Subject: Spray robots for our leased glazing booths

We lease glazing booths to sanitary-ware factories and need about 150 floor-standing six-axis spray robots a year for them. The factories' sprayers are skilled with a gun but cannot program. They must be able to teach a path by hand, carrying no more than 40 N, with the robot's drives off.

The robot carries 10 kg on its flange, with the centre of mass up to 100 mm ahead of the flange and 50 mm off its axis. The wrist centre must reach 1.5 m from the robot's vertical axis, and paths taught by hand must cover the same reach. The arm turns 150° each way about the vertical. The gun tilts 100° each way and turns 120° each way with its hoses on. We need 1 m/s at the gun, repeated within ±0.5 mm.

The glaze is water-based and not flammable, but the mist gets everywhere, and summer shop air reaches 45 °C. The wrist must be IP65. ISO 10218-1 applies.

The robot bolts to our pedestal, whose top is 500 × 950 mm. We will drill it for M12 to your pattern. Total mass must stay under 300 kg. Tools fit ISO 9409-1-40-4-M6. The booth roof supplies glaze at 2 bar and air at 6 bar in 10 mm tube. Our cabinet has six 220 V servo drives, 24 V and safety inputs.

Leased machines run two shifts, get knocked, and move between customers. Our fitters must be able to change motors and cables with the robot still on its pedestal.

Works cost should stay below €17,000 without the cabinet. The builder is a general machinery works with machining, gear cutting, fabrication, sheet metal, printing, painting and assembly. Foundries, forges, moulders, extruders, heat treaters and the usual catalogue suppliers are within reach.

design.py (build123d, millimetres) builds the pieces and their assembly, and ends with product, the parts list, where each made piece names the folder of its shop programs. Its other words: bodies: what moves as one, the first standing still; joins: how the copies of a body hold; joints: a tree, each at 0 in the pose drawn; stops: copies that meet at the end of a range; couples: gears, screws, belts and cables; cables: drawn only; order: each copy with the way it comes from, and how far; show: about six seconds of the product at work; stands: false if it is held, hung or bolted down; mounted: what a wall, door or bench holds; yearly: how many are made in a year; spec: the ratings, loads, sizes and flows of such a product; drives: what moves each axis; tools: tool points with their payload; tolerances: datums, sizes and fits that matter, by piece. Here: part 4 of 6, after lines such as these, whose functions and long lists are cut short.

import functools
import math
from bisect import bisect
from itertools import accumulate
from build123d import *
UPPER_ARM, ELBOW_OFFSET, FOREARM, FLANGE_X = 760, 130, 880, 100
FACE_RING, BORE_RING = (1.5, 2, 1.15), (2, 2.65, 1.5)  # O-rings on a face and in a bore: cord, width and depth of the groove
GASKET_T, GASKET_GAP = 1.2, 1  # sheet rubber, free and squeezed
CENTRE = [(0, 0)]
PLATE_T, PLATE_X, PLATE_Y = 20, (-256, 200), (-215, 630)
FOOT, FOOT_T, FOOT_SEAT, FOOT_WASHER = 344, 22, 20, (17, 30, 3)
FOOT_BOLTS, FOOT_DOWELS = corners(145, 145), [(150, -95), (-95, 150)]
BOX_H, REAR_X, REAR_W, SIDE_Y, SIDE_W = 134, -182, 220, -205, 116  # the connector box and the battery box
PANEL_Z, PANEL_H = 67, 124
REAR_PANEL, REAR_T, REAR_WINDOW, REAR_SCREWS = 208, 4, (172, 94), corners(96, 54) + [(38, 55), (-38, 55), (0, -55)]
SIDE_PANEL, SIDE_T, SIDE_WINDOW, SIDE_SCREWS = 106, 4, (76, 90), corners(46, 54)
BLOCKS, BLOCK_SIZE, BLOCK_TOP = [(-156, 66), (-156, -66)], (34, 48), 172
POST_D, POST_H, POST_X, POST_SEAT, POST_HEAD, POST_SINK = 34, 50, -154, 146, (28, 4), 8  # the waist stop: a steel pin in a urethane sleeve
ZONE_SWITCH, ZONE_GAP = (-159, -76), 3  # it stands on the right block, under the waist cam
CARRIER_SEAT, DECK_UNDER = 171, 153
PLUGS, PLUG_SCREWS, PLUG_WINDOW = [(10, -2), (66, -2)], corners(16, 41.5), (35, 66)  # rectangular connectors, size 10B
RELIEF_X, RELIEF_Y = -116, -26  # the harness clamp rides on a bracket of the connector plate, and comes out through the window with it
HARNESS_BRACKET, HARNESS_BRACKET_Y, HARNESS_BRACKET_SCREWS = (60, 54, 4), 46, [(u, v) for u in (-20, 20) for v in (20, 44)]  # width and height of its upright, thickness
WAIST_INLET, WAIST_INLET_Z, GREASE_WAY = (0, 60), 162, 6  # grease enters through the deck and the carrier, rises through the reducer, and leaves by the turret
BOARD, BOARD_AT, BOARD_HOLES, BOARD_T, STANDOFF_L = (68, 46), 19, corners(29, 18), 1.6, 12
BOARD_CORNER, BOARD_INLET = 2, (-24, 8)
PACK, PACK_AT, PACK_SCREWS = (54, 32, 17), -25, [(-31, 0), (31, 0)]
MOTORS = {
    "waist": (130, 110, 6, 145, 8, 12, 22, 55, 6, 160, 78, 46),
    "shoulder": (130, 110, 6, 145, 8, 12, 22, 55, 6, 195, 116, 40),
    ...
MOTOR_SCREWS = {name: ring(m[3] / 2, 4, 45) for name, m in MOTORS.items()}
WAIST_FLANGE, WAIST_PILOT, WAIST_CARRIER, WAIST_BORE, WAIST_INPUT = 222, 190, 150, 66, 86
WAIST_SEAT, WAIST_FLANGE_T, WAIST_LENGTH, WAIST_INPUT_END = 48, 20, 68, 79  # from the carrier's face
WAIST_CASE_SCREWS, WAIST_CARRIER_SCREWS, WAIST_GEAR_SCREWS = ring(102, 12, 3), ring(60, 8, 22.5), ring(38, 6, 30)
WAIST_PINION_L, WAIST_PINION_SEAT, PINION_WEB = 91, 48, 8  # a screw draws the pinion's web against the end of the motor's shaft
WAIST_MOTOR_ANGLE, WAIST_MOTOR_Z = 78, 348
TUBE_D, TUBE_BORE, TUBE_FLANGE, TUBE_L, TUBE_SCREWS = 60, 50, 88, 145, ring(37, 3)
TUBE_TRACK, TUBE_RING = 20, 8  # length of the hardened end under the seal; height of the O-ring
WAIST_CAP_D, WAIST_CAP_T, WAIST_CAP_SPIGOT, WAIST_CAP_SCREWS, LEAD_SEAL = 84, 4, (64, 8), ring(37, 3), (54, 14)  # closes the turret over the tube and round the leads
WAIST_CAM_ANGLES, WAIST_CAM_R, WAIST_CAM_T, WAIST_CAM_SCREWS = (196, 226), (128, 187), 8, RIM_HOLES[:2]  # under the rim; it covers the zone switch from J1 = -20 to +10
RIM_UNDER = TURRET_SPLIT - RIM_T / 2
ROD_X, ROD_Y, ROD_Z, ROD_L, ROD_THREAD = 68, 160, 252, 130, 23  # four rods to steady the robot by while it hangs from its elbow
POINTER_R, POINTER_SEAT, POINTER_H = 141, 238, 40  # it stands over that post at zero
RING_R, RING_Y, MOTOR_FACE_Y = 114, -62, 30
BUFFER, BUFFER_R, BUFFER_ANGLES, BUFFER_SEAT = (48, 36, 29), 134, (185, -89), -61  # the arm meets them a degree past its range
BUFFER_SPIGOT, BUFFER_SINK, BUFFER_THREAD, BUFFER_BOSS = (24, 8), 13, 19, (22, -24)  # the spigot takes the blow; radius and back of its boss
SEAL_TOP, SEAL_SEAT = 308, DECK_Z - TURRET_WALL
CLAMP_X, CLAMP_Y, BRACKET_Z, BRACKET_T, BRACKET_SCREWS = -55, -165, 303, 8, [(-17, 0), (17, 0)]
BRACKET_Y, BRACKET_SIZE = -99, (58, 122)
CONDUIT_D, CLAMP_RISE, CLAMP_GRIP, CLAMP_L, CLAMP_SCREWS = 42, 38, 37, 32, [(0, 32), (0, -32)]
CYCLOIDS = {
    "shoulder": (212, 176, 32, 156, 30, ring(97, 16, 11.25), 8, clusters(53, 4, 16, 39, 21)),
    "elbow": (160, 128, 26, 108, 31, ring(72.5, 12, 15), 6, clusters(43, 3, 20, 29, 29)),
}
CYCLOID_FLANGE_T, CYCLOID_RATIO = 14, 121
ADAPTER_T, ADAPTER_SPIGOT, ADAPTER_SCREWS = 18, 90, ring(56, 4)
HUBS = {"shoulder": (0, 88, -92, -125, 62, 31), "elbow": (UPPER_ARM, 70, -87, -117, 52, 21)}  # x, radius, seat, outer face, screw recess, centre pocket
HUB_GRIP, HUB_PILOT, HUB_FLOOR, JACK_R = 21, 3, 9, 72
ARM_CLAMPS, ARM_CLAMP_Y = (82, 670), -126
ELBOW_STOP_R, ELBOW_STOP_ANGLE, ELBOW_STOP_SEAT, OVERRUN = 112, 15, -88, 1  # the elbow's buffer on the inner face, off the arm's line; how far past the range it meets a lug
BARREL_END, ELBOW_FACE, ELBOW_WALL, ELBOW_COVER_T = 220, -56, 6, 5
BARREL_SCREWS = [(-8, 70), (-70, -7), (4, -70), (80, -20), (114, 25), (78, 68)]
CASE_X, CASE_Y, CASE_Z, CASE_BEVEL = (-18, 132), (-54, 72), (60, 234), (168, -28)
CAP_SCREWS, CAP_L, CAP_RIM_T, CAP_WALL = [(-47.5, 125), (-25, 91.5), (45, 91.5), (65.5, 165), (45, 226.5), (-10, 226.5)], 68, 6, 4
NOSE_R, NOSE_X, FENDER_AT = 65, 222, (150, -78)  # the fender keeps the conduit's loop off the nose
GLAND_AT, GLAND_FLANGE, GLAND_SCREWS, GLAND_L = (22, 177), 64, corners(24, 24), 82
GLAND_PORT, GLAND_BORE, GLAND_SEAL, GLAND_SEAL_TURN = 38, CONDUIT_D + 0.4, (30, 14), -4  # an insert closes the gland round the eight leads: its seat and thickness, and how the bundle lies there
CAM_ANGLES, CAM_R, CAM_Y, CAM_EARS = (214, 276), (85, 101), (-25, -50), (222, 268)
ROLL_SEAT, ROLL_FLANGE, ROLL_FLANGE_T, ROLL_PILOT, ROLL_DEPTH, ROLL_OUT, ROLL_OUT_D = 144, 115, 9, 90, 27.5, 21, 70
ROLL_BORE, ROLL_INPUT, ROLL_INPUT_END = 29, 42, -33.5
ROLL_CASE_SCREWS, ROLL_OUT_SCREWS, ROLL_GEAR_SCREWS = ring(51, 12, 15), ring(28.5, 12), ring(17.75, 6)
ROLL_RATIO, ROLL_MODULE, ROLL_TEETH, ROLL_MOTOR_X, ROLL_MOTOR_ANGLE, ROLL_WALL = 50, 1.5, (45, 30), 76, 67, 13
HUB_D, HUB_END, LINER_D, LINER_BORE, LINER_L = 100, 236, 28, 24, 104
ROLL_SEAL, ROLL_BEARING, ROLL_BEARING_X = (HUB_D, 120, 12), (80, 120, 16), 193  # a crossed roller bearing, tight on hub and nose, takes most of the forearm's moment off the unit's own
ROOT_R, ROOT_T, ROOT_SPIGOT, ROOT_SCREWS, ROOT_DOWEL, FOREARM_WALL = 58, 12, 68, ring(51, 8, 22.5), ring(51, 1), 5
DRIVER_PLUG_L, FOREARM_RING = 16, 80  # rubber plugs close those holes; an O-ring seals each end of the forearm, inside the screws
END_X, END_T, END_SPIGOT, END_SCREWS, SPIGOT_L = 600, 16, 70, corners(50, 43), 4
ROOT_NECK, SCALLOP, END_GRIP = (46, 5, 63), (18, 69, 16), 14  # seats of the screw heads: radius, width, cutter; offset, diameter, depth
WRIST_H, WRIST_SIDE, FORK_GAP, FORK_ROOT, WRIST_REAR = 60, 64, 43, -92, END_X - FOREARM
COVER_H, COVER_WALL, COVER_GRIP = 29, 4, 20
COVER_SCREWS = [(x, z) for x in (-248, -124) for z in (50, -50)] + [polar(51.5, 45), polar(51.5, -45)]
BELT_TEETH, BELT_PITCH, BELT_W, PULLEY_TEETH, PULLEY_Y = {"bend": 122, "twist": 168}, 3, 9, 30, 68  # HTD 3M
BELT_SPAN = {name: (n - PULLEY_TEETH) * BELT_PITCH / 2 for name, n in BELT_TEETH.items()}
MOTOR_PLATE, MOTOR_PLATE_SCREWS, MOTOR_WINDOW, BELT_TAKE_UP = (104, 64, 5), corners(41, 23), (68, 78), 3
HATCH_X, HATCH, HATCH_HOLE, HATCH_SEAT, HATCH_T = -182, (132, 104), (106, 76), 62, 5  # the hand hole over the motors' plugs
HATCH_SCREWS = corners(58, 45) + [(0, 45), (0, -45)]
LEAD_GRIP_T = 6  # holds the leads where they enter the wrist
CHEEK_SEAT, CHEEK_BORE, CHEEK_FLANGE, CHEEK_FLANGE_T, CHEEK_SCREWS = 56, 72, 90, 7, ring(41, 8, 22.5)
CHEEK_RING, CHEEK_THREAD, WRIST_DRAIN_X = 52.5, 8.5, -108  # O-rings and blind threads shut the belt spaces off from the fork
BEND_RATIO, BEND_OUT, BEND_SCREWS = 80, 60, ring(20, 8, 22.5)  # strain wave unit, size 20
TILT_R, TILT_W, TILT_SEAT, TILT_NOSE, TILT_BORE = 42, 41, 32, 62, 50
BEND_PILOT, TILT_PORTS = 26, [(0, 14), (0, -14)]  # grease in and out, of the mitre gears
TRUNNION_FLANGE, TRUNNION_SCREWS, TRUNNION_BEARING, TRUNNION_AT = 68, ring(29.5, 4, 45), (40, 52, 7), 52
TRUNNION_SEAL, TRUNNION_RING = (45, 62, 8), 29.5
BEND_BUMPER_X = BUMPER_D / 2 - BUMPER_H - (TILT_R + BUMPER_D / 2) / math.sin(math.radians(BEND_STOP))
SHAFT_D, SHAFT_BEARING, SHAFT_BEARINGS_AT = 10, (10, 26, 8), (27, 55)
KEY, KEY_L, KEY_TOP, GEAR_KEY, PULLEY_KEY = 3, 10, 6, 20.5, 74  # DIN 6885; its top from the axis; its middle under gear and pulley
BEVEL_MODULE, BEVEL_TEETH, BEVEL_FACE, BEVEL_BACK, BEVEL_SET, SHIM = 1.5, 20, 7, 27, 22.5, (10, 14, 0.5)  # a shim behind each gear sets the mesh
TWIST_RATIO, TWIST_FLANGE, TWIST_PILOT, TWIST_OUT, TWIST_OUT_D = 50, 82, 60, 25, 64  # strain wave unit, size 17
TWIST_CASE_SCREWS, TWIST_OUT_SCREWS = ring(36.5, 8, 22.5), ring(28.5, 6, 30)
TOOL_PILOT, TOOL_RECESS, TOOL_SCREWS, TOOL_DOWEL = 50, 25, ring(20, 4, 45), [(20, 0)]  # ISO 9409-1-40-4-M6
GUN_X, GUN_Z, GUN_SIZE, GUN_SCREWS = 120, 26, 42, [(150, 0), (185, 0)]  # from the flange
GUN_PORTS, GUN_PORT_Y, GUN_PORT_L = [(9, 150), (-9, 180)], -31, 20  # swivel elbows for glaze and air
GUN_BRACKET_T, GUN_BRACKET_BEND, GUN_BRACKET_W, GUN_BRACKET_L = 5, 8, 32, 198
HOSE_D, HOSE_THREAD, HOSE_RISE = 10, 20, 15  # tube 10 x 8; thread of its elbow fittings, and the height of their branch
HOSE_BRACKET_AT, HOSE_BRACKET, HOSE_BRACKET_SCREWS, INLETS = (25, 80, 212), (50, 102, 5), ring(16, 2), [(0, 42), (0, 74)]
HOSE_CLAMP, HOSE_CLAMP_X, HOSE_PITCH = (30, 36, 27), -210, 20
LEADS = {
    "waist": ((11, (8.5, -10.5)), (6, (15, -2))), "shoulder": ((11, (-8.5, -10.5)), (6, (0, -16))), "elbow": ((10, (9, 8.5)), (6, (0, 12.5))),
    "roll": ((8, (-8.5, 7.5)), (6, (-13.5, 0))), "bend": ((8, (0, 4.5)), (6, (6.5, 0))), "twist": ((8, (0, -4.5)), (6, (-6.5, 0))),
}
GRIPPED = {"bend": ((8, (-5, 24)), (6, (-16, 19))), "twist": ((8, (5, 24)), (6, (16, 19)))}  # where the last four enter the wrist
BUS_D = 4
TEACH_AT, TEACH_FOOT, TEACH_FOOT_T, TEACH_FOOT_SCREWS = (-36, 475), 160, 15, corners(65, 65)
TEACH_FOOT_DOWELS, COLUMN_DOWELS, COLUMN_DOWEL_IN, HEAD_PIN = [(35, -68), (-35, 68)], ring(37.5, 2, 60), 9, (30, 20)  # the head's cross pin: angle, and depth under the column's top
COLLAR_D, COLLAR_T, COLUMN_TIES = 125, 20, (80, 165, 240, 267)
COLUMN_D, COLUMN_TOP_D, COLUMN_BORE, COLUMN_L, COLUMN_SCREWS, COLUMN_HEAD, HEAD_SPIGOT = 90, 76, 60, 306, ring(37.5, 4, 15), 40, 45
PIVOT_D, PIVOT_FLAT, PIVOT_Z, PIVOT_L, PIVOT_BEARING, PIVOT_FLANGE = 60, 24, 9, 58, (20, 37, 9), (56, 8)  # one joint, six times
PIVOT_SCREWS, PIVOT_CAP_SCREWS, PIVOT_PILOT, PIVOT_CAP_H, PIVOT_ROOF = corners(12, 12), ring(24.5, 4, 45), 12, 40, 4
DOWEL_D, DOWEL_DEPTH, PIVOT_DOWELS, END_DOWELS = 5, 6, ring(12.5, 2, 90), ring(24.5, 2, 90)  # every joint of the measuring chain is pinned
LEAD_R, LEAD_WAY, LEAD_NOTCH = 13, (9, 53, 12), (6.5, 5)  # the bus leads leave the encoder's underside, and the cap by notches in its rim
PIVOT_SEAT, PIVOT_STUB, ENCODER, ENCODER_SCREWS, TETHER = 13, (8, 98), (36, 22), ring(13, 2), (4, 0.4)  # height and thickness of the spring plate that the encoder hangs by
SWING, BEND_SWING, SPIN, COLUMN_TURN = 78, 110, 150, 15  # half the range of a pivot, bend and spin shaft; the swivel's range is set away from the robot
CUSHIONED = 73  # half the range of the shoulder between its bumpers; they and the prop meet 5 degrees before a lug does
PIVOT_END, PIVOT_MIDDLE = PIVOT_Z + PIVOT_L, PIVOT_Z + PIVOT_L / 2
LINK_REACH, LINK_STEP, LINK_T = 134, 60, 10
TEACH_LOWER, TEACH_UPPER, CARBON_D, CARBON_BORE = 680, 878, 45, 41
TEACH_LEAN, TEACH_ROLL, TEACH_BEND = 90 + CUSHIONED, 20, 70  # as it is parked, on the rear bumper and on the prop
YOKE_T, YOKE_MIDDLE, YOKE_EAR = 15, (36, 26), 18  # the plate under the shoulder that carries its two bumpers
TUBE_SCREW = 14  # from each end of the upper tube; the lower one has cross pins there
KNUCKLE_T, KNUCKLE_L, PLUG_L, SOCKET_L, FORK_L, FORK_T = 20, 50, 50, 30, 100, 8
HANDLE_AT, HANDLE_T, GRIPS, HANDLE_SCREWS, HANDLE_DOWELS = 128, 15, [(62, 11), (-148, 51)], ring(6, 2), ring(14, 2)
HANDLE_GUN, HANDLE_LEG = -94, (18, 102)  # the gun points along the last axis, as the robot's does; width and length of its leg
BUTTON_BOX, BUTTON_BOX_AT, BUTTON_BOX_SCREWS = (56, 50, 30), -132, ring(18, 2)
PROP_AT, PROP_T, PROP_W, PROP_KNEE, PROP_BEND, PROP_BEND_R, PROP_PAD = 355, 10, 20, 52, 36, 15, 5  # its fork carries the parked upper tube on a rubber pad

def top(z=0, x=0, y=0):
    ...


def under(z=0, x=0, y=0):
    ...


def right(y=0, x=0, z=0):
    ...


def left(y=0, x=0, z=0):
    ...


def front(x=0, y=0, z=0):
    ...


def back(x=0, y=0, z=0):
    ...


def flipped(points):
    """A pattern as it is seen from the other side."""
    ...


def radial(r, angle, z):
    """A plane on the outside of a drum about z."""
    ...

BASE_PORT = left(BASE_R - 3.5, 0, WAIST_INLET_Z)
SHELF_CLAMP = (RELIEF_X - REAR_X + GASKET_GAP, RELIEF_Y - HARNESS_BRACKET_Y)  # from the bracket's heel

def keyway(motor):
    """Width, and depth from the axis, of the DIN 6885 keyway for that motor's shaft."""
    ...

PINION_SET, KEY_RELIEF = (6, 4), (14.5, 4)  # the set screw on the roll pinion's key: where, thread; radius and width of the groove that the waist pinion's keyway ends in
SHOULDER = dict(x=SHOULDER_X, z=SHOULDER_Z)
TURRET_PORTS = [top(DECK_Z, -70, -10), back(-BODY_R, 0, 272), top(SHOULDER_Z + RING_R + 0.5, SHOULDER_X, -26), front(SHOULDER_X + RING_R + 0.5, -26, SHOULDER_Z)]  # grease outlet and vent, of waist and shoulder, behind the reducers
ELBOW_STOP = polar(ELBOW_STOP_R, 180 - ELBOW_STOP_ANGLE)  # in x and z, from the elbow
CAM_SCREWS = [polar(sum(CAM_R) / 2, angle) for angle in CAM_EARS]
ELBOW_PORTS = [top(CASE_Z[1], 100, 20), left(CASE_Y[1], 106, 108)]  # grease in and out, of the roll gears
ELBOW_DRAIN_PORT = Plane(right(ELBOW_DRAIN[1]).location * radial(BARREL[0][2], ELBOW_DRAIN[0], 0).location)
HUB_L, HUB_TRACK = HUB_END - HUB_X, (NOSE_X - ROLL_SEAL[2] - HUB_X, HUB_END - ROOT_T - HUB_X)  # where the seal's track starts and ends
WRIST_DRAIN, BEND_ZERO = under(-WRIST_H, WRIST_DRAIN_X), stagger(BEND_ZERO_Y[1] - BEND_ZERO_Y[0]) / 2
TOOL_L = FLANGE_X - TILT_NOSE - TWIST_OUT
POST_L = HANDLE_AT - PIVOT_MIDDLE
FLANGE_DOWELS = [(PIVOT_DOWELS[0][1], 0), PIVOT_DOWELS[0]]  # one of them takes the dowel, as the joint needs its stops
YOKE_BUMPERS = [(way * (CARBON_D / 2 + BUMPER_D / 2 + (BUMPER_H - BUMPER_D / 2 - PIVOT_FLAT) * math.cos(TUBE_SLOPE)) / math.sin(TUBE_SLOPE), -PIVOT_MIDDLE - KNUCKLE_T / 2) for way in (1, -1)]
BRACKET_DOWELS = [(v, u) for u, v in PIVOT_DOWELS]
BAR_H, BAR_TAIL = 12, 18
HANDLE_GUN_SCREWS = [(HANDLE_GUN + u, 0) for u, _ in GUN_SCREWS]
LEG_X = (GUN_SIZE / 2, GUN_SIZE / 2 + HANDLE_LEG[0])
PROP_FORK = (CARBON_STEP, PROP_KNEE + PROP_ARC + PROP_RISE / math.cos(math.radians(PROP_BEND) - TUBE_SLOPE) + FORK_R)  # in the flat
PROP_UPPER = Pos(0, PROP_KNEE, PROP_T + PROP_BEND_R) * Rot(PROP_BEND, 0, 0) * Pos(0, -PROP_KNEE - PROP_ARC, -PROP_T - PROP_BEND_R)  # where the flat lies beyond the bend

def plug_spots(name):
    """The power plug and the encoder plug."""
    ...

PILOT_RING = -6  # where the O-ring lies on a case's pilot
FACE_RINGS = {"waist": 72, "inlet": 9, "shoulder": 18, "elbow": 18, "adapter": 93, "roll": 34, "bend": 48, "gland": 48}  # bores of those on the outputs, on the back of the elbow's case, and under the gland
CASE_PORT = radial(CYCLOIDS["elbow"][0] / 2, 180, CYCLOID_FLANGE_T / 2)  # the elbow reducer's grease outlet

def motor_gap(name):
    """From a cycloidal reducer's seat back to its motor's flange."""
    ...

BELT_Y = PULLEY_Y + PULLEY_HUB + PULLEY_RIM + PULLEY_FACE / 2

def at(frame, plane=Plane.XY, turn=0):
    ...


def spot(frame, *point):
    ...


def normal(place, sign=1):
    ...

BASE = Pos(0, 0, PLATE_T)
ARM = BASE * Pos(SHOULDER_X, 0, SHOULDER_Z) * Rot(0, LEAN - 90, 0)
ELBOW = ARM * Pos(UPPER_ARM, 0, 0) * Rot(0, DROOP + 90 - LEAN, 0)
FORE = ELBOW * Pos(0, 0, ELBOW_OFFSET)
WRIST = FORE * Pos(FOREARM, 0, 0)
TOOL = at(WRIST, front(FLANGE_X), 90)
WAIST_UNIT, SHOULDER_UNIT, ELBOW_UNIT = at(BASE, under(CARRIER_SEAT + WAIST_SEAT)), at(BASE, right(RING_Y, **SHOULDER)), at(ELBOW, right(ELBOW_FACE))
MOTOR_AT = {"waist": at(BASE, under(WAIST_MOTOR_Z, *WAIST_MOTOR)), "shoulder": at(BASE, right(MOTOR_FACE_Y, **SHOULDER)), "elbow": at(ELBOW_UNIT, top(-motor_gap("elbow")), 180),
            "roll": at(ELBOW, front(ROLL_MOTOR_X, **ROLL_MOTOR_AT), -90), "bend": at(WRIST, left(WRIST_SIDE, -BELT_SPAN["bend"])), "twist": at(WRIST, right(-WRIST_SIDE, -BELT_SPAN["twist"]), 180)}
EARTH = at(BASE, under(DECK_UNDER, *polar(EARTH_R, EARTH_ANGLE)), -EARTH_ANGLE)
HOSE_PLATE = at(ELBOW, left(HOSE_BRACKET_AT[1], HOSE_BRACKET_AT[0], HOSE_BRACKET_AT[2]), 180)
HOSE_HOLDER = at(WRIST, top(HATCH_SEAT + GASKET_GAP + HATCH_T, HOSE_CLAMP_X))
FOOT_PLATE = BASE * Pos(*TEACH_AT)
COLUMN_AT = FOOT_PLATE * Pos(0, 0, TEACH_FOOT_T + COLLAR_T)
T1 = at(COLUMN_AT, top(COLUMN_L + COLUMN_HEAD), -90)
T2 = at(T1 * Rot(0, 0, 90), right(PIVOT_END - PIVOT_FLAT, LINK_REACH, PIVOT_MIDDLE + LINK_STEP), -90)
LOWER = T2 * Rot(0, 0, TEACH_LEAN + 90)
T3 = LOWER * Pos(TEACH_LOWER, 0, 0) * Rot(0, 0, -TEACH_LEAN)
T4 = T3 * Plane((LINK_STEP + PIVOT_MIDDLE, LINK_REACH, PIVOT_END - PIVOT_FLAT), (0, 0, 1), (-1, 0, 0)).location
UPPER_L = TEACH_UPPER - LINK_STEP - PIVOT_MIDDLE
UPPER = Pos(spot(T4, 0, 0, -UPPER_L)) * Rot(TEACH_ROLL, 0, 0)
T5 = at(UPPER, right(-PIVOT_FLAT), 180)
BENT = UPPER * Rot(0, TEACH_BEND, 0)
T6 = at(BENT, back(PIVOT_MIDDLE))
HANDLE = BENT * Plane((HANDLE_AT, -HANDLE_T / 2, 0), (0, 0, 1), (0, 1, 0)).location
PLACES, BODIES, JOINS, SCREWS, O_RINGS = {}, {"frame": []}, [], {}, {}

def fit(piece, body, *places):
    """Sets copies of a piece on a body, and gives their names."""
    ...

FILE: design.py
def step(copies, place, travel):
    """The copies come along the place's z axis, from behind if the travel is negative."""
    return [{"put": copies, "from": normal(place, math.copysign(1, travel)), "travel": abs(travel)}]


def put(piece, body, place, travel=40, points=CENTRE, join=None):
    copies = fit(piece, body, *[place * Pos(u, v) for u, v in points])
    JOINS.extend([copy, *join] for copy in copies if join)
    return step(copies, place, travel)


def last(piece):
    return f"{piece}-{len(PLACES[piece])}"


def group(name, steps, place, travel):
    return [{"group": name, "steps": steps}] + step(["@" + name], place, travel)


def screws(d, length, body, place, points=CENTRE, kind="ISO4762", name="Screw"):
    piece = f"{name} M{d}x{length}"
    SCREWS[piece] = (d, length, kind)
    return put(piece, body, place, length + 12, points)


def set_screw(d, length, body, place, tip, z):
    return screws(d, length, body, at(place, front(tip + length, 0, z)), kind="ISO4026", name="Set screw")


def o_ring(bore, cord, body, place):
    piece = f"O-ring {bore}x{cord}"
    O_RINGS[piece] = (bore, cord)
    return put(piece, body, place, 60)


def face_ring(bore, body, face):
    """In the groove of that face."""
    cord, _, depth = FACE_RING
    return o_ring(bore, cord, body, at(face, top(cord / 2 - depth)))


def bore_ring(d, body, place):
    """In the groove of a spigot that fits the bore d; it goes on along the place's z axis."""
    cord, _, depth = BORE_RING
    return o_ring(round(d - 2 * depth), cord, body, place)


def bearing(name, place, travel, inner, outer):
    """inner and outer: the body of each ring, and the copy that it is pressed on or into, if any."""
    rings = [fit(f"{name} {ring_name} ring", body, place)[0] for ring_name, (body, _) in (("inner", inner), ("outer", outer))]
    JOINS.extend([copy, mate, "press"] for copy, (_, mate) in zip(rings, (inner, outer)) if mate)
    return step(rings, place, travel)


def frame_of(axis):
    return "wrist" if axis in BELT_SPAN else axis


def motor(axis, body, turn=0, travel=-70):
    name, place = frame_of(axis), MOTOR_AT[axis]
    title = f"{name.capitalize()} motor"
    parts = [copy for part in ("stator", "brake", "encoder") for copy in fit(f"{title} {part}", body, place)] + fit(f"{title} rotor", f"{axis} rotor", place * Rot(0, 0, turn))
    if MOTORS[name][0] > 100:
        parts += fit(f"{title} plug", body, *[place * Pos(p) for p in plug_spots(name)])
    return step(parts, place, travel) + (face_ring(MOTORS[name][1] + 3, body, place) if name != "wrist" else [])


def motor_screws(axis, length, body):
    name = frame_of(axis)
    return screws(MOTORS[name][4], length, body, at(MOTOR_AT[axis], under(-MOTORS[name][5])), MOTOR_SCREWS[name])


def motor_with_pinion(axis, body, turn, gap):
    place, rotor = at(MOTOR_AT[axis], top(gap), turn), f"{axis} rotor"
    steps = motor(axis, body, turn) + put(f"{axis.capitalize()} pinion", rotor, place, 60)
    if axis == "waist":
        steps += screws(6, 20, rotor, at(place, top(WAIST_PINION_SEAT + PINION_WEB)))
    else:
        steps += set_screw(PINION_SET[1], 6, rotor, place, keyway(axis)[1] - 0.3, PINION_SET[0])
    return group(f"{axis} drive", steps, place, -140)


def motor_with_input(axis, body, unit, turn=0):
    """The reducer's input gear goes on the motor's key, and a screw draws it against the shaft's end."""
    steps = motor(axis, body, turn) + put(f"{axis.capitalize()} reducer input", f"{axis} rotor", unit, 60) + screws(6, 20, f"{axis} rotor", at(MOTOR_AT[axis], top(MOTORS[axis][7] + 8)))
    return group(f"{axis} motor", steps, unit, -120)


def sealed(gasket_name, body, face, side=1):
    """A gasket on a face, squeezed by the cover that follows."""
    return put(gasket_name, body, at(face, top((side * GASKET_GAP - GASKET_T) / 2)), side * 20)


def conduit_clamp(body, place):
    return put("Conduit clamp", body, place, 120) + screws(6, 45, body, at(place, top(CLAMP_GRIP)), CLAMP_SCREWS)


def plugs(body, *places):
    return [one for place in places for one in put("Grease plug", body, place, 20)]


def buffer(body, place):
    return put("Buffer", body, place) + screws(12, 40, body, at(place, top(BUFFER[2] - BUFFER_SINK)))


def build_waist():
    gear_place = at(WAIST_UNIT, under(WAIST_SEAT - WAIST_INPUT_END + 3), WAIST_MOTOR_ANGLE)
    unit = fit("Waist reducer case", "turret", WAIST_UNIT) + fit("Waist reducer carrier", "frame", WAIST_UNIT) + fit("Waist reducer input", "centre gear", WAIST_UNIT * Rot(0, 0, -WAIST_MOTOR_ANGLE))
    reducer = (step(unit, WAIST_UNIT, 10) + bore_ring(WAIST_PILOT, "turret", at(WAIST_UNIT, under(PILOT_RING))) + face_ring(FACE_RINGS["waist"], "frame", at(WAIST_UNIT, top(WAIST_SEAT)))
               + face_ring(FACE_RINGS["inlet"], "frame", at(BASE, under(CARRIER_SEAT, *WAIST_INLET)))
               + put("Centre gear", "centre gear", gear_place) + screws(5, 16, "centre gear", at(gear_place, top(11)), WAIST_GEAR_SCREWS))
    pointer, post, tube, cap = at(BASE, under(POINTER_SEAT, -POINTER_R)), at(BASE, top(POST_SEAT, POST_X)), at(BASE, top(DECK_UNDER)), at(BASE, top(SEAL_TOP))
    cam, switch = at(BASE, top(RIM_UNDER - WAIST_CAM_T)), at(BASE, top(BLOCK_TOP, *ZONE_SWITCH))
    turret = (put("Turret", "turret", BASE) + put("Waist seal", "turret", at(BASE, under(SEAL_SEAT + 8)), 130, join=("Turret-1", "press"))
              + group("waist reducer", reducer, WAIST_UNIT, 110) + screws(8, 35, "turret", at(WAIST_UNIT, top(WAIST_FLANGE_T)), flipped(WAIST_CASE_SCREWS))
              + put("Pointer", "turret", pointer, 50) + screws(12, 45, "turret", at(pointer, top(POINTER_H - 14)))
              + put("Waist cam", "turret", cam, -30) + screws(6, 20, "turret", at(cam, under()), flipped(WAIST_CAM_SCREWS)))
    lid = (put("Waist cap", "turret", cap) + bore_ring(WAIST_CAP_SPIGOT[0], "turret", at(cap, under(-WAIST_CAP_SPIGOT[1] / 2)))
           + put("Lead seal", "turret", at(cap, top(WAIST_CAP_T), 90), join=("Waist cap-1", "press")))
    lined = put("Cable tube", "frame", tube) + bore_ring(TUBE_D, "frame", at(tube, top(TUBE_RING))) + put("Tube liner", "frame", tube, 170, join=("Cable tube-1", "press"))
    return (put("Base", "frame", BASE) + group("stop post", put("Stop post", "frame", post) + put("Stop sleeve", "frame", post, -90), post, 60) + screws(8, 90, "frame", at(post, top(POST_H - POST_SINK)))
            + group("zone switch", put("Zone switch", "frame", switch) + put("Switch nut", "frame", switch, -30), switch, 40) + plugs("frame", at(BASE, BASE_PORT))
            + group("turret", turret, BASE, 40) + screws(10, 35, "frame", at(tube, under()), WAIST_CARRIER_SCREWS)
            + group("cable tube", lined, tube, -330) + screws(5, 12, "frame", at(tube, under(-5)), TUBE_SCREWS)
            + group("waist cap", lid, cap, 40) + screws(4, 10, "turret", at(cap, top(WAIST_CAP_T)), WAIST_CAP_SCREWS)
            + put("Earth terminal", "frame", EARTH, 160) + screws(6, 10, "frame", at(EARTH, top(1))))


def build_shoulder():
    output = at(ARM, right(RING_Y))
    unit = fit("Shoulder reducer case", "turret", SHOULDER_UNIT) + fit("Shoulder reducer output", "upper arm", output)
    rings = bore_ring(CYCLOIDS["shoulder"][1], "turret", at(SHOULDER_UNIT, under(PILOT_RING))) + face_ring(FACE_RINGS["shoulder"], "upper arm", at(SHOULDER_UNIT, top(CYCLOIDS["shoulder"][4])))
    bracket = at(BASE, top(BRACKET_Z, CLAMP_X, BRACKET_Y))
    steps = (motor_with_pinion("waist", "turret", -WAIST_MOTOR_ANGLE, 7) + motor_screws("waist", 25, "turret")
             + group("shoulder unit", step(unit, SHOULDER_UNIT, 10) + rings, SHOULDER_UNIT, 110)
             + screws(8, 30, "turret", at(SHOULDER_UNIT, top(CYCLOID_FLANGE_T)), CYCLOIDS["shoulder"][5], name="Hub screw")
             + motor_with_input("shoulder", "turret", SHOULDER_UNIT) + motor_screws("shoulder", 25, "turret")
             + put("Clamp bracket", "turret", bracket) + screws(6, 16, "turret", at(bracket, top(BRACKET_T)), BRACKET_SCREWS) + conduit_clamp("turret", at(bracket, top(BRACKET_T, 0, CLAMP_Y - BRACKET_Y))))
    for angle in BUFFER_ANGLES:
        steps += buffer("turret", at(BASE, right(BUFFER_SEAT, **SHOULDER), angle) * Pos(BUFFER_R, 0))
    for x in (ROD_X, -ROD_X):
        for end in (at(BASE, right(-ROD_Y, x, ROD_Z)), at(BASE, left(ROD_Y, x, ROD_Z))):
            steps += put("Lock nut", "turret", end) + screws(10, ROD_L, "turret", at(end, top(ROD_L - 20)), name="Waist rod")
    return (steps + step(fit("Upper arm", "upper arm", ARM), output, 50) + hub_screws("shoulder") + buffer("upper arm", at(ARM, left(ELBOW_STOP_SEAT, UPPER_ARM + ELBOW_STOP[0], ELBOW_STOP[1]), ELBOW_STOP_ANGLE))
            + plugs("upper arm", at(ARM, right(HUBS["shoulder"][3], -JACK_R)), at(ARM, right(HUBS["shoulder"][2] - HUB_FLOOR))) + plugs("turret", *[at(BASE, port) for port in TURRET_PORTS]))


def hub_screws(name):
    return screws(8, 35, "upper arm", at(ARM, right(HUBS[name][2] - HUB_GRIP, HUBS[name][0])), CYCLOIDS[name][7], name="Hub screw")


def build_elbow():
    adapter, roll_unit = at(ELBOW_UNIT, top(-motor_gap("elbow"))), at(FORE, front(ROLL_SEAT))
    unit = fit("Elbow reducer case", "elbow", ELBOW_UNIT) + fit("Elbow reducer output", "upper arm", at(ARM, right(ELBOW_FACE, UPPER_ARM)))
    drive = (step(unit, ELBOW_UNIT, 10) + face_ring(FACE_RINGS["elbow"], "upper arm", at(ELBOW_UNIT, top(CYCLOIDS["elbow"][4]))) + plugs("elbow", at(ELBOW_UNIT, CASE_PORT))
             + bore_ring(CYCLOIDS["elbow"][1], "elbow", at(ELBOW_UNIT, under(PILOT_RING)))
             + face_ring(FACE_RINGS["adapter"], "elbow", at(ELBOW_UNIT, under(-CYCLOIDS["elbow"][2]))) + put("Motor adapter", "elbow", adapter, -30) + screws(6, 30, "elbow", at(adapter, under()), ADAPTER_SCREWS)
             + motor_with_input("elbow", "elbow", ELBOW_UNIT, 180) + motor_screws("elbow", 20, "elbow"))
    gear_place, hub = at(roll_unit, under(ROLL_INPUT_END + 3), -ROLL_MOTOR_ANGLE - 180), at(roll_unit, top(ROLL_OUT))
    unit = fit("Roll reducer case", "elbow", roll_unit) + fit("Roll reducer output", "forearm", roll_unit) + fit("Roll reducer input", "roll gear", roll_unit * Rot(0, 0, ROLL_MOTOR_ANGLE))
    roll = (step(unit, roll_unit, 10) + bore_ring(ROLL_PILOT, "elbow", at(roll_unit, under(PILOT_RING))) + face_ring(FACE_RINGS["roll"], "forearm", hub)
            + put("Roll gear", "roll gear", gear_place) + screws(3, 12, "roll gear", at(gear_place, top(9)), ROLL_GEAR_SCREWS))
    lined = (put("Roll hub", "forearm", hub) + put("Cable liner", "forearm", at(hub, under(12)), -130, join=("Roll hub-1", "press"))
             + put("Root dowel", "forearm", at(hub, top(HUB_L - 8)), 20, ROOT_DOWEL, ("Roll hub-1", "press")) + face_ring(FOREARM_RING, "forearm", at(hub, top(HUB_L))))
    cam, gland, fender = at(ELBOW, right(CAM_Y[0])), at(ELBOW, right(ELBOW_FACE, *GLAND_AT)), at(FORE, right(FENDER_AT[1], FENDER_AT[0]))
    closed = (put("Conduit gland", "elbow", gland) + face_ring(FACE_RINGS["gland"], "elbow", at(gland, under()))
              + put("Gland seal", "elbow", at(gland, under(sum(GLAND_SEAL)), GLAND_SEAL_TURN), -70, join=("Conduit gland-1", "press")))
    steps = (step(fit("Elbow housing", "elbow", ELBOW), ELBOW, 10)
             + put("Elbow cam", "elbow", cam) + screws(6, 40, "elbow", at(cam, top(CAM_Y[0] - CAM_Y[1])), CAM_SCREWS)
             + group("elbow drive", drive, ELBOW_UNIT, 240) + screws(6, 30, "elbow", at(ELBOW_UNIT, top(CYCLOID_FLANGE_T)), CYCLOIDS["elbow"][5], name="Hub screw")
             + group("roll unit", roll, roll_unit, 140) + screws(4, 20, "elbow", at(roll_unit, top(ROLL_FLANGE_T)), ROLL_CASE_SCREWS)
             + bearing("Roll bearing", at(FORE, front(ROLL_BEARING_X)), 40, ("forearm", "Roll hub-1"), ("elbow", "Elbow housing-1"))
             + put("Roll seal", "elbow", at(FORE, back(NOSE_X)), -20, join=("Elbow housing-1", "press"))
             + group("lined hub", lined, hub, 170) + screws(4, 20, "forearm", at(hub, top(12)), ROLL_OUT_SCREWS)
             + put("Liner seal", "elbow", at(FORE, front(ROLL_MOTOR_X)), -130, join=("Elbow housing-1", "press"))
             + put("Liner bush", "forearm", at(hub, under(12 - LINER_L)), 130, join=("Cable liner-1", "press"))
             + motor_with_pinion("roll", "elbow", ROLL_MOTOR_ANGLE + 90, 8) + motor_screws("roll", 16, "elbow")
             + group("gland", closed, gland, 40) + screws(5, 12, "elbow", at(gland, top(6)), GLAND_SCREWS)
             + put("Fender", "elbow", fender) + screws(8, 30, "elbow", at(fender, top(BUFFER[2] - 10)))
             + put("Hose bracket", "elbow", HOSE_PLATE) + screws(5, 12, "elbow", at(HOSE_PLATE, top(HOSE_BRACKET[2])), HOSE_BRACKET_SCREWS))
    for inlet in INLETS:
        steps += put("Hose fitting", "elbow", at(HOSE_PLATE, top(HOSE_BRACKET[2], *inlet), 180), 20)
    steps = (group("elbow", steps, ELBOW_UNIT, -60) + hub_screws("elbow")
             + plugs("upper arm", at(ARM, right(HUBS["elbow"][2] - HUB_FLOOR, UPPER_ARM))) + plugs("elbow", *[at(ELBOW, port) for port in (*ELBOW_PORTS, ELBOW_DRAIN_PORT)]))
    for x in ARM_CLAMPS:
        steps += conduit_clamp("upper arm", at(ARM, right(ARM_CLAMP_Y, x)))
    return steps


def key(body, place, z):
    return put("Key", body, at(place, front(KEY_TOP - KEY, 0, z)), 8)


def pulley(piece, body, place):
    return put(piece, body, place) + set_screw(4, 5, body, place, KEY_TOP, 4)


def bevel_gear(body, place):
    return (put("Shim", body, at(place, under(BEVEL_BACK)), 30) + key(body, place, GEAR_KEY)
            + put("Bevel gear", body, place, -30) + set_screw(4, 4, body, place, KEY_TOP, BEVEL_SET))

def build_wrist():
    bend, twist, nose, mesh = at(WRIST, left()), at(WRIST, right()), at(WRIST, front(TILT_NOSE)), at(WRIST, front(), 180 / BEVEL_TEETH)
    flange, cheek = at(TOOL, top(-TOOL_L)), top(CHEEK_SEAT + CHEEK_FLANGE_T)
    bend_unit = fit("Bend reducer case", "forearm", bend) + fit("Bend reducer output", "tilt", bend) + fit("Bend reducer input", "bend input", bend)
    twist_unit = fit("Twist reducer case", "tilt", nose) + fit("Twist reducer output", "flange", nose * Rot(0, 0, 90)) + fit("Twist reducer input", "twist input", mesh)
    trunnion = put("Trunnion", "tilt", twist) + bore_ring(TILT_BORE, "tilt", at(twist, under(TRUNNION_RING)))
    # One bearing is pressed up to the bare shaft's collar, and a sleeve on its outer ring presses both into the trunnion. The other is pressed by both rings at once, with shaft and trunnion on the anvil
    gear_side, pulley_side = (bearing("Shaft bearing", at(twist, top(z)), -60, ("bevel shaft", "Bevel shaft-1"), ("tilt", "Trunnion-1")) for z in SHAFT_BEARINGS_AT)
    trunnion += group("shaft with bearing", put("Bevel shaft", "bevel shaft", twist) + pulley_side, twist, 70) + gear_side + bevel_gear("bevel shaft", twist) + key("bevel shaft", twist, PULLEY_KEY)
    cap = (put("Bearing cap", "forearm", twist) + bearing("Trunnion bearing", at(twist, top(TRUNNION_AT)), -30, ("tilt", None), ("forearm", "Bearing cap-1"))
           + put("Trunnion seal", "forearm", at(twist, top(FORK_GAP)), -20, join=("Bearing cap-1", "press")) + bore_ring(CHEEK_BORE, "forearm", at(twist, under(CHEEK_RING))))
    rings = face_ring(FACE_RINGS["bend"], "tilt", at(bend, under(TILT_SEAT))) + bore_ring(CHEEK_BORE, "forearm", at(bend, under(CHEEK_RING)))
    steps = (put("Wrist housing", "forearm", WRIST) + put("Bumper", "forearm", at(WRIST, front(BEND_BUMPER_X)), 150) + step(fit("Tilt body", "tilt", WRIST), nose, 120)
             + group("bend unit", step(bend_unit, bend, 10) + rings + key("bend input", bend, PULLEY_KEY), bend, 50)
             + screws(4, 14, "forearm", at(bend, cheek), CHEEK_SCREWS) + screws(4, 16, "tilt", at(bend, under(TILT_SEAT - 8)), BEND_SCREWS)
             + group("twist unit", step(twist_unit, nose, 10) + bore_ring(TWIST_PILOT, "tilt", at(nose, under(PILOT_RING))) + bevel_gear("twist input", mesh), nose, 70)
             + screws(3, 16, "tilt", at(nose, top(8)), TWIST_CASE_SCREWS)
             + group("trunnion", trunnion, twist, 70) + screws(4, 16, "tilt", at(twist, top(TILT_SEAT + 6)), TRUNNION_SCREWS)
             + group("bearing cap", cap, twist, 50) + screws(4, 14, "forearm", at(twist, cheek), CHEEK_SCREWS) + plugs("tilt", *[at(WRIST, top(TILT_R, *port)) for port in TILT_PORTS]))
    for axis, side, driven in (("bend", bend, "bend input"), ("twist", twist, "bevel shaft")):
        plate, face = MOTOR_AT[axis], at(side, top(WRIST_SIDE))
        drive = motor(axis, "forearm") + put("Motor plate", "forearm", plate) + motor_screws(axis, 12, "forearm") + pulley("Motor pulley", f"{axis} rotor", at(plate, top(PULLEY_Y - WRIST_SIDE)))
        steps += (pulley("Plain pulley", driven, at(side, top(PULLEY_Y))) + group(f"{axis} drive", drive, plate, 140)
                  + [{"put": fit(f"{axis.capitalize()} belt", "forearm", at(side, top(BELT_Y))), "in_place": "wound"}] + screws(4, 12, "forearm", at(plate, top(MOTOR_PLATE[2])), MOTOR_PLATE_SCREWS)
                  + sealed("Cover gasket", "forearm", face) + put("Belt cover", "forearm", at(face, top(GASKET_GAP))) + screws(4, 30, "forearm", at(face, top(GASKET_GAP + COVER_GRIP)), COVER_SCREWS))
    steps += (put("Lead grip", "forearm", at(WRIST, front(WRIST_REAR + SPIGOT_L)), -20, join=("Wrist housing-1", "press"))
              + face_ring(FOREARM_RING, "forearm", at(WRIST, back(WRIST_REAR))) + plugs("forearm", at(WRIST, WRIST_DRAIN))
              + put("Tool flange", "flange", flange) + screws(3, 12, "flange", at(flange, top(5)), TWIST_OUT_SCREWS) + put("Tool dowel", "flange", at(flange, top(1)), 20, TOOL_DOWEL, ("Tool flange-1", "press")))
    through_the_flange = [one | {"travel": END_X - HUB_END + 20} for one in screws(5, 18, "forearm", at(FORE, front(HUB_END + ROOT_T)), ROOT_SCREWS)]
    return (step(fit("Forearm", "forearm", FORE), nose, 30) + through_the_flange + put("Driver plug", "forearm", at(FORE, front(END_X - 0.5)), 30, ROOT_SCREWS, ("Forearm-1", "press"))
            + group("wrist", steps, nose, 30) + screws(8, 30, "forearm", at(FORE, back(END_X - END_GRIP)), END_SCREWS)
            + put("Gun bracket", "flange", TOOL) + screws(6, 16, "flange", at(TOOL, top(GUN_BRACKET_T)), TOOL_SCREWS)
            + put("Spray gun", "flange", TOOL * Pos(GUN_Z, 0), 120) + screws(6, 16, "flange", at(TOOL, front(GUN_Z + GUN_SIZE / 2 + GUN_BRACKET_T)), [(v, u) for u, v in GUN_SCREWS]))


REAR_FACE, SIDE_FACE = at(BASE, back(REAR_X, 0, PANEL_Z)), at(BASE, right(SIDE_Y, 0, PANEL_Z))
BOARD_PLACE = at(SIDE_FACE, under(GASKET_GAP + SIDE_T - STANDOFF_L, 0, BOARD_AT))


def close_covers():
    mouth, rear = at(ELBOW, right(BARREL_END)), at(ELBOW, back(CASE_X[0]))
    panel, cover = at(REAR_FACE, top(GASKET_GAP + REAR_T)), at(SIDE_FACE, top(GASKET_GAP))
    pack, hatch = at(cover, under(0, 0, PACK_AT)), at(WRIST, top(HATCH_SEAT, HATCH_X))
    battery = (put("Battery cover", "frame", cover) + put("Standoff", "frame", at(cover, under(SIDE_T, 0, BOARD_AT)), -20, BOARD_HOLES, ("Battery cover-1", "press"))
               + put("Battery board", "frame", BOARD_PLACE) + screws(3, 6, "frame", at(BOARD_PLACE, top(BOARD_T)), BOARD_HOLES)
               + put("Battery pack", "frame", pack) + screws(3, 6, "frame", at(pack, top(3)), PACK_SCREWS))
    shelf = at(BASE, top(PANEL_Z - CLAMP_RISE - HARNESS_BRACKET[2], REAR_X - GASKET_GAP, HARNESS_BRACKET_Y))
    relief = (put("Connector plate", "frame", at(panel, top(-REAR_T))) + put("Harness bracket", "frame", shelf) + screws(4, 8, "frame", at(shelf, front(HARNESS_BRACKET[2])), HARNESS_BRACKET_SCREWS)
              + put("Harness clamp", "frame", at(shelf, top(HARNESS_BRACKET[2], *SHELF_CLAMP))) + screws(6, 12, "frame", at(shelf, under(0, *SHELF_CLAMP)), CLAMP_SCREWS, "ISO7380", "Button screw"))
    steps = (sealed("Hatch gasket", "forearm", hatch) + put("Hatch", "forearm", at(hatch, top(GASKET_GAP))) + screws(4, 12, "forearm", at(hatch, top(GASKET_GAP + HATCH_T)), HATCH_SCREWS, "ISO7380", "Button screw")
             + put("Hose clamp", "forearm", HOSE_HOLDER) + screws(5, 30, "forearm", at(HOSE_HOLDER, top(HOSE_CLAMP[2] - 3)))
             + sealed("Elbow gasket", "elbow", mouth, -1) + put("Elbow cover", "elbow", at(mouth, top(-GASKET_GAP - ELBOW_COVER_T)), -20)
             + screws(5, 16, "elbow", at(mouth, under(-GASKET_GAP - ELBOW_COVER_T)), flipped(BARREL_SCREWS), "ISO7380", "Button screw")
             + sealed("Cap gasket", "elbow", rear) + put("Roll cap", "elbow", at(rear, top(GASKET_GAP)), 60) + screws(4, 16, "elbow", at(rear, top(GASKET_GAP + CAP_RIM_T)), [(-y, z) for y, z in CAP_SCREWS])
             + sealed("Battery gasket", "frame", SIDE_FACE) + group("battery cover", battery, cover, 40) + screws(5, 12, "frame", at(cover, top(SIDE_T)), SIDE_SCREWS)
             + sealed("Connector gasket", "frame", REAR_FACE) + group("connector plate", relief, panel, 110) + screws(5, 12, "frame", panel, REAR_SCREWS))
    for name, plug in zip(("Power connector", "Connector"), PLUGS):
        place = panel * Pos(*plug)
        steps += put(f"{name} housing", "frame", place) + screws(4, 8, "frame", at(place, top(4)), PLUG_SCREWS) + put(f"{name} hood", "frame", place)
    return steps


PIVOTS = {}  # each pivot's shaft and housing, and their bodies


def dowels(length, body, face, points, mate):
    """Pressed into that face of the mate, and standing out into what is screwed to it."""
    return put(f"Dowel 5x{length}", body, at(face, top(1 - DOWEL_DEPTH)), 20, points, (mate, "press"))


def pivot(name, place, turn, inner, outer, seat_in, piece="Pivot shaft", dowel=0):
    """Shaft on one body, housing on the other; with no turn, the stop lug stands in the middle of its slot."""
    shaft = place * Rot(0, 0, turn)
    steps = (dowels(10, inner, shaft, [FLANGE_DOWELS[dowel]], seat_in) + put(piece, inner, shaft) + screws(4, 16, inner, at(shaft, top(PIVOT_FLANGE[1])), PIVOT_SCREWS)
             + bearing("Pivot bearing", at(place, top(PIVOT_SEAT)), 90, (inner, last(piece)), (outer, None)))
    housing = put("Pivot housing", outer, place) + bearing("Pivot bearing", at(place, top(PIVOT_END - PIVOT_BEARING[2])), 20, (inner, None), (outer, last("Pivot housing")))
    PIVOTS[name] = (last(piece), last("Pivot housing"), inner, outer)
    return steps + group(f"{name} housing", housing, place, 100) + put("Circlip", inner, at(shaft, top(PIVOT_END)), join=(last(piece), "snap"))


def pivot_cap(name, place, over=0):
    spindle, housing, inner, outer = PIVOTS[name]
    cap = at(place, top(PIVOT_END + over))
    roof = at(cap, top(PIVOT_CAP_H - PIVOT_ROOF))
    steps = put("Pivot cap", outer, cap) + step(fit("Angle encoder", outer, roof) + fit("Encoder hub", inner, roof), cap, -45) + screws(3, 8, outer, at(cap, top(PIVOT_CAP_H)), ENCODER_SCREWS)
    JOINS.append([last("Encoder hub"), spindle, "clamp"])
    pins = dowels(14, outer, at(place, top(PIVOT_END)), END_DOWELS, housing) if over else []
    return pins + group(f"{name} cap", steps, cap, 40) + screws(4, 45 + over, outer, at(cap, top(PIVOT_CAP_H - 4)), PIVOT_CAP_SCREWS)


def build_teaching_arm():
    def on_flat(name, place, thick, length):
        """A plate is pinned and screwed to the flat of that pivot's housing."""
        _, housing, _, body = PIVOTS[name]
        face = at(place, front(PIVOT_FLAT, 0, PIVOT_MIDDLE))
        return dowels(14, body, face, PIVOT_DOWELS, housing) + screws(4, length, body, at(face, top(thick)), PIVOT_SCREWS)

    column = (put("Column foot", "frame", FOOT_PLATE) + put("Column collar", "frame", at(COLUMN_AT, top(-COLLAR_T))) + put("Column", "frame", COLUMN_AT)
              + put("Column dowel", "frame", at(COLUMN_AT, under(COLUMN_DOWEL_IN)), 50, COLUMN_DOWELS, ("Column-1", "press")) + screws(6, 40, "frame", at(FOOT_PLATE, under(7)), COLUMN_SCREWS)
              + put("Column head", "frame", at(COLUMN_AT, top(COLUMN_L), COLUMN_TURN), 60, join=("Column-1", "press"))
              + put("Dowel 5x14", "frame", at(COLUMN_AT, radial(COLUMN_TOP_D / 2 - 14, HEAD_PIN[0], COLUMN_L - HEAD_PIN[1])), 20, join=("Column head-1", "press")))
    near, far = (LOWER * Plane((x, 0, -KNUCKLE_T / 2), (0, 0, 1), (way, 0, 0)).location for x, way in ((0, 1), (TEACH_LOWER, -1)))
    steps = (put("Plate dowel", "frame", at(FOOT_PLATE, top(4 - PLATE_T)), 30, TEACH_FOOT_DOWELS, ("Mounting plate-1", "press"))
             + group("column", column, FOOT_PLATE, 30) + screws(10, 30, "frame", at(FOOT_PLATE, top(TEACH_FOOT_T)), TEACH_FOOT_SCREWS)
             + pivot("T1", T1, COLUMN_TURN, "frame", "swivel", "Column head-1") + pivot_cap("T1", T1)
             + put("Link plate", "swivel", at(T2, top(PIVOT_END), -90)) + on_flat("T1", T1, LINK_T, 20))
    prop, yoke = at(near, top(PROP_AT)), at(T2, front(PIVOT_FLAT, 0, PIVOT_MIDDLE))
    padded = put("Prop", "lower tube", prop, join=("Lower tube-1", "glue")) + put("Prop pad", "lower tube", at(prop * PROP_UPPER, top(PROP_T / 2, *PROP_FORK), 190), 20, join=("Prop-1", "glue"))
    lower = (put("Knuckle", "lower tube", near, join=("Lower tube-1", "glue")) + put("Lower tube", "lower tube", at(near, top(KNUCKLE_L)), 60)
             + group("prop", padded, prop, 300) + put("Knuckle", "lower tube", far, -60, join=("Lower tube-1", "glue")))
    for end, knuckle in ((near, "Knuckle-1"), (far, "Knuckle-2")):
        lower += put("Dowel 5x10", "lower tube", at(end, back(10 - CARBON_D / 2, 0, KNUCKLE_L + TUBE_SCREW)), 20, join=(knuckle, "press"))
    lower += pivot("T2", T2, CUSHIONED, "lower tube", "swivel", "Knuckle-1") + pivot("T3", T3, CUSHIONED, "lower tube", "link", "Knuckle-2", dowel=1)
    steps += (group("lower tube", lower, T2, -50) + pivot_cap("T2", T2, LINK_T)
              + group("yoke", put("Stop yoke", "swivel", yoke) + put("Bumper", "swivel", at(yoke, under()), 20, flipped(YOKE_BUMPERS)), yoke, 60) + screws(4, 25, "swivel", at(yoke, top(YOKE_T)), PIVOT_SCREWS)
              + put("Link plate", "link", at(T3, under(PIVOT_END + LINK_T), -90), -40) + pivot_cap("T3", T3, LINK_T))
    root, end, post = at(UPPER, front(-UPPER_L)), at(UPPER, back(-FORK_L), 180), at(BENT, front(PIVOT_MIDDLE), 90)
    wrist = (put("Handle post", "handle", post) + pivot("T6", T6, 0, "handle", "teach wrist", "Handle post-1", "Spin shaft") + pivot_cap("T6", T6)
             + pivot("T5", T5, -TEACH_BEND, "teach wrist", "upper tube", PIVOTS["T6"][1], "Bend shaft") + pivot_cap("T5", T5))
    upper = put("Tube plug", "upper tube", root, join=("Upper tube-1", "glue")) + put("Upper tube", "upper tube", at(root, top(SOCKET_L)), 60) + put("Tube plug", "upper tube", end, -60, join=("Upper tube-1", "glue"))
    for plug in (root, end):
        upper += screws(4, 6, "upper tube", at(plug, back(-CARBON_D / 2, 0, SOCKET_L + TUBE_SCREW)), kind="ISO7380", name="Button screw")
    upper += (dowels(14, "upper tube", at(end, under()), BRACKET_DOWELS, "Tube plug-2") + step(fit("Wrist bracket", "upper tube", UPPER), root, 20) + screws(4, 16, "upper tube", at(end, under(-FORK_T)), PIVOT_SCREWS)
              + pivot("T4", T4, -TEACH_ROLL, "upper tube", "link", "Tube plug-1", "Spin shaft") + pivot_cap("T4", T4)
              + group("teach wrist", wrist, root, 60) + on_flat("T5", T5, FORK_T, 16))
    box, above = at(HANDLE, right(0, BUTTON_BOX_AT, HANDLE_T / 2)), at(HANDLE, right(0, 0, HANDLE_T / 2))
    handle = (put("Handle bar", "handle", HANDLE) + put("Grip", "handle", at(HANDLE, under()), 20, flipped(GRIPS))
              + put("Button box", "handle", box) + screws(4, 35, "handle", at(box, top(BUTTON_BOX[2])), BUTTON_BOX_SCREWS))
    steps += (group("upper tube", upper, BASE, 80) + on_flat("T4", T4, LINK_T, 20)
              + dowels(14, "handle", at(post, top(POST_L)), HANDLE_DOWELS, "Handle post-1") + group("handle", handle, post, 20) + screws(5, 20, "handle", at(above, under(-BAR_H)), HANDLE_SCREWS)
              + put("Spray gun", "handle", at(HANDLE, left(HANDLE_GUN, 0, HANDLE_T / 2)), 100) + screws(6, 30, "handle", at(HANDLE, front(LEG_X[1], 0, HANDLE_T / 2)), HANDLE_GUN_SCREWS))
    for piece, z in zip(("Cable tie", "Cable tie", "Short cable tie", "Short cable tie"), COLUMN_TIES):
        steps += [{"put": fit(piece, "frame", at(COLUMN_AT, top(z))), "in_place": "tied"}]
        JOINS.append([last(piece), "Column-1", "tie"])
    return steps


BUS_PLUG = at(Pos(), back(PLATE_X[0] - 110, TEACH_AT[1], 7.5))
ORDER = (put("Mounting plate", "frame", Pos()) + put("Foot dowel", "frame", at(Pos(), top(2)), 30, FOOT_DOWELS, ("Mounting plate-1", "press"))
         + group("base and turret", build_waist(), BASE, 40)
         + put("Foot washer", "frame", at(BASE, top(FOOT_SEAT)), 20, FOOT_BOLTS) + screws(16, 40, "frame", at(BASE, top(FOOT_SEAT + FOOT_WASHER[2])), FOOT_BOLTS)
         + build_shoulder() + build_elbow() + build_wrist() + close_covers() + build_teaching_arm() + put("Bus plug", "frame", BUS_PLUG))


# ---------------------------------------------------------------- Harness
def way(body, frame, *points):
    return [(body, Vector(spot(frame, *p))) for p in points]


def tangents(points):
    places = [p for _, p in points]
    return [(b - a).normalized() for a, b in zip(places[:1] + places, places[1:] + places[-1:])]


def strand(points, u, v):
    """A lead that keeps its place (u, v) in a bundle."""
    side, out = Vector(0, 1, 0), []
    for (body, p), t in zip(points, tangents(points)):
        side = (side - t * side.dot(t)).normalized()
        out.append((body, p + side * u + t.cross(side) * v))
    return out


def cable(d, finish, points):
    return {"d": d, "finish": finish, "through": [[body, [round(c, 1) for c in p], [round(c, 3) for c in t]] for (body, p), t in zip(points, tangents(points))]}


CLAMP_Z, CONDUIT_Y = BRACKET_Z + BRACKET_T + CLAMP_RISE, ARM_CLAMP_Y - CLAMP_RISE
LEAD_SEAL_Z, PLUG_BACK = SEAL_TOP + WAIST_CAP_T, GASKET_GAP + REAR_T - 12
LEAD_INS = ([(REAR_X - PLUG_BACK, -PLUGS[0][0]), (-154, -18)], [(REAR_X - PLUG_BACK, -PLUGS[1][0]), (-165, -63), (-157, -54), (-151, -39), (-143, -29)])  # from the two connectors to the clamp, in plan
RELIEF = way("frame", BASE, *[(RELIEF_X + x, RELIEF_Y, PANEL_Z) for x in (-CLAMP_L / 2, 0, CLAMP_L / 2)])
# A loose, greased loop in the base: 950 mm or more of each lead lie between the clamp and the lead seal, so J1 twists it by under 180 degrees a metre, within its rating
WAIST_LOOP = way("frame", BASE, (-70, -31, 71), (-43, -44, 80), (-17, -58, 96), (14, -66, 111), (47, -59, 120), (75, -37, 121), (90, -6, 115), (89, 27, 102), (75, 55, 84), (53, 76, 65), (26, 88, 47), (-4, 91, 34), (-35, 82, 26),
                 (-60, 60, 24), (-74, 29, 24), (-79, -4, 24), (-78, -36, 24), (-65, -64, 24), (-40, -83, 24), (-9, -89, 27), (21, -81, 35), (40, -60, 49), (42, -33, 66), (28, -11, 86), (8, -1, 111), (0, 0, 140))
RISER = (way("frame", BASE, (0, 0, 160), (0, 0, 240))
         + way("turret", BASE, (0, 0, 290), (0, 0, LEAD_SEAL_Z), (0, 0, LEAD_SEAL_Z + LEAD_SEAL[1])))
ARCH = way("turret", BASE, (-3, 1, 362), (-24, 6, 406), (-68, 15, 428), (-125, 22, 413), (-176, -2, 370), (-192, -60, 337), (-176, -122, 337), (-135, -158, CLAMP_Z))
SHOULDER_LOOP = (way("turret", BASE, (-85, CLAMP_Y, CLAMP_Z), (-35, CLAMP_Y, CLAMP_Z), (25, CLAMP_Y, 333), (95, CLAMP_Y, 315), (160, -166, 330), (190, -165, 388))
                 + way("upper arm", ARM, (8, -164, -20), (56, CONDUIT_Y, 0), (90, CONDUIT_Y, 0), (125, CONDUIT_Y, 0)))
ELBOW_LOOP = (way("upper arm", ARM, (640, CONDUIT_Y, 0), (700, CONDUIT_Y, 0), (770, -166, -2), (830, -186, -14), (882, -208, -30))
              + way("elbow", ELBOW, (20, -192, 163), (GLAND_AT[0], ELBOW_FACE - GLAND_L, GLAND_AT[1]), (GLAND_AT[0], ELBOW_FACE - 50, GLAND_AT[1])))
TO_ELBOW = RISER + ARCH + SHOULDER_LOOP + way("upper arm", ARM, (280, -157, 0), (500, -156, 0)) + ELBOW_LOOP + way("elbow", ELBOW, *[(GLAND_AT[0], ELBOW_FACE - out, GLAND_AT[1]) for out in (GLAND_SEAL[0], 22)])
TO_WRIST = (TO_ELBOW + way("elbow", ELBOW, (18, -52, 172), (14, -30, 158), (22, -12, 141), (42, -2, 132))
            + way("forearm", FORE, (66, 0, 0), (90, 0, 0), (135, 0, 0), (185, 0, 0), (280, 0, 0), (400, 0, 0)))
BRANCHES = {  # from the trunk to each motor's two plugs
    "waist": (RISER, "turret", BASE, [(20, 16, 354), (48, 28, 368), (88, 36, 358), (114, 70, 342), (116, 140, 328), (92, 190, 334), (56, 204, 358)],
              [(8, 22, 344), (34, 36, 356), (76, 40, 346), (102, 66, 330), (104, 130, 318), (80, 186, 320), (26, 204, 344)]),
    "shoulder": (RISER, "turret", BASE, [(18, -2, 354), (42, 14, 378), (80, 32, 374), (125, 42, 358), (165, 62, 354)],
                 [(21, 5, 342), (43, 19, 356), (84, 30, 344), (122, 46, 346), (138, 80, 356)]),
    "elbow": (TO_ELBOW, "elbow", ELBOW, [(30, -45, 165), (37, -21, 144), (40, -2, 104), (28, 23, 72), (5, 52, 52)],
              [(25, -41, 170), (47, -19, 153), (55, -10, 112), (46, 18, 82), (30, 60, 58), (14, 110, 50)]),
    "roll": (TO_ELBOW, "elbow", ELBOW, [(29, -52, 168), (30, -35, 170), (21, -21, 172)], [(16, -48, 186), (0, -24, 192)]),
    "bend": (TO_WRIST, "forearm", WRIST, [(-236, -8, 35), (-200, -12, 40)], [(-238, -24, 34), (-200, -38, 36)]),
    "twist": (TO_WRIST, "forearm", WRIST, [], [(-256, 19, 21), (-236, 34, 30)]),
}


def motor_leads(axis):
    """Power with brake, and encoder: from the two connectors along the trunk to the motor's plugs."""
    (trunk, body, frame, *branches), name, leads = BRANCHES[axis], frame_of(axis), []
    for k, ((size, (u, v)), finish, (x, y, z)) in enumerate(zip(LEADS[axis], ("black rubber", "dark grey plastic"), plug_spots(name))):
        loop = strand((RELIEF + WAIST_LOOP + RISER[:1])[::-1], u, -v)[:0:-1]  # it keeps the place that it has in the tube
        start = [("frame", p + loop[0][1] - RELIEF[0][1]) for _, p in way("frame", BASE, *[(a, b, PANEL_Z) for a, b in LEAD_INS[k]])] + loop
        grip = way(body, frame, *[(WRIST_REAR + along, *GRIPPED[axis][k][1]) for along in (-60, -8, SPIGOT_L + LEAD_GRIP_T / 2)]) if axis in GRIPPED else []
        if MOTORS[name][0] > 100:
            end = [(x, y - 26, z + 64), (x, y - 26, z + 46)]
        elif axis in GRIPPED:
            end = [(x + along * (1 if axis == "twist" else -1), y - 5, z) for along in (20, 6)]
        else:
            end = [(x, y - 6, z + 14), (x, y - 5, z + 6)]
        leads.append(cable(size, finish, start + strand(trunk, u, v) + grip + way(body, frame, *branches[k]) + way(body, MOTOR_AT[axis], *end)))
    return leads


def hose(inlet, side, port):
    """From the elbow in a bow behind the forearm to the clamp on the wrist, and on in a loop to the gun."""
    aside, high = side * HOSE_PITCH / 2, HOSE_BRACKET[2] + HOSE_RISE
    return cable(HOSE_D, "white plastic",
                 way("elbow", HOSE_PLATE, (-12, inlet[1], high), (-50, inlet[1], high)) + way("elbow", ELBOW, (170, 128, 236 - aside), (300, 176 + aside, 180))
                 + way("forearm", FORE, (440, 150 + aside, 44), (535, 58 + aside, 72))
                 + way("forearm", HOSE_HOLDER, *[(x, y + aside, HOSE_CLAMP[2] / 2) for x, y in ((-80, 10), (-42, 0), (-HOSE_CLAMP[0] / 2, 0), (HOSE_CLAMP[0] / 2, 0), (42, 0))])
                 + way("forearm", WRIST, (-122, 6 + aside, 98), (-62 - aside, 40 + aside, 150), (-22 - aside, 126 + aside, 180), (24, 184 + aside, 132))  # slack for J5 and J6 together
                 + way("tilt", WRIST, (72 + aside, 162 + aside, 56)) + way("flange", TOOL * Pos(GUN_Z, 0), (port[0], -66 - aside, port[1] - 130), *[(port[0], GUN_PORT_Y, port[1] - GUN_PORT_L + along) for along in (-30, 12)]))


def cell_lead(finish, side):
    x, y = BOARD_INLET
    return cable(1.6, finish, way("frame", SIDE_FACE, (x + 4 + 2 * side, PACK_AT, GASKET_GAP - PACK[2]), (x + 2 + 2 * side, PACK_AT + 6, -28), (x + side, -4, -32))
                 + way("frame", BOARD_PLACE, (x, y + side, 16), (x, y + side, BOARD_T + 4)))


def bus(*points):
    return cable(BUS_D, "light grey plastic", sum(points, []))


def cap_lead(body, place, side, over=0):
    """From the underside of a pivot's encoder out through a notch of its cap."""
    rim = PIVOT_END + over
    return way(body, place, *[(0, side * r, rim + z) for r, z in ((LEAD_R, 15), (LEAD_R + 2.5, 9), (LEAD_R + 7, 4.6), (LEAD_R + 14, LEAD_NOTCH[1] / 2), (PIVOT_D / 2 + 4, LEAD_NOTCH[1] / 2))])
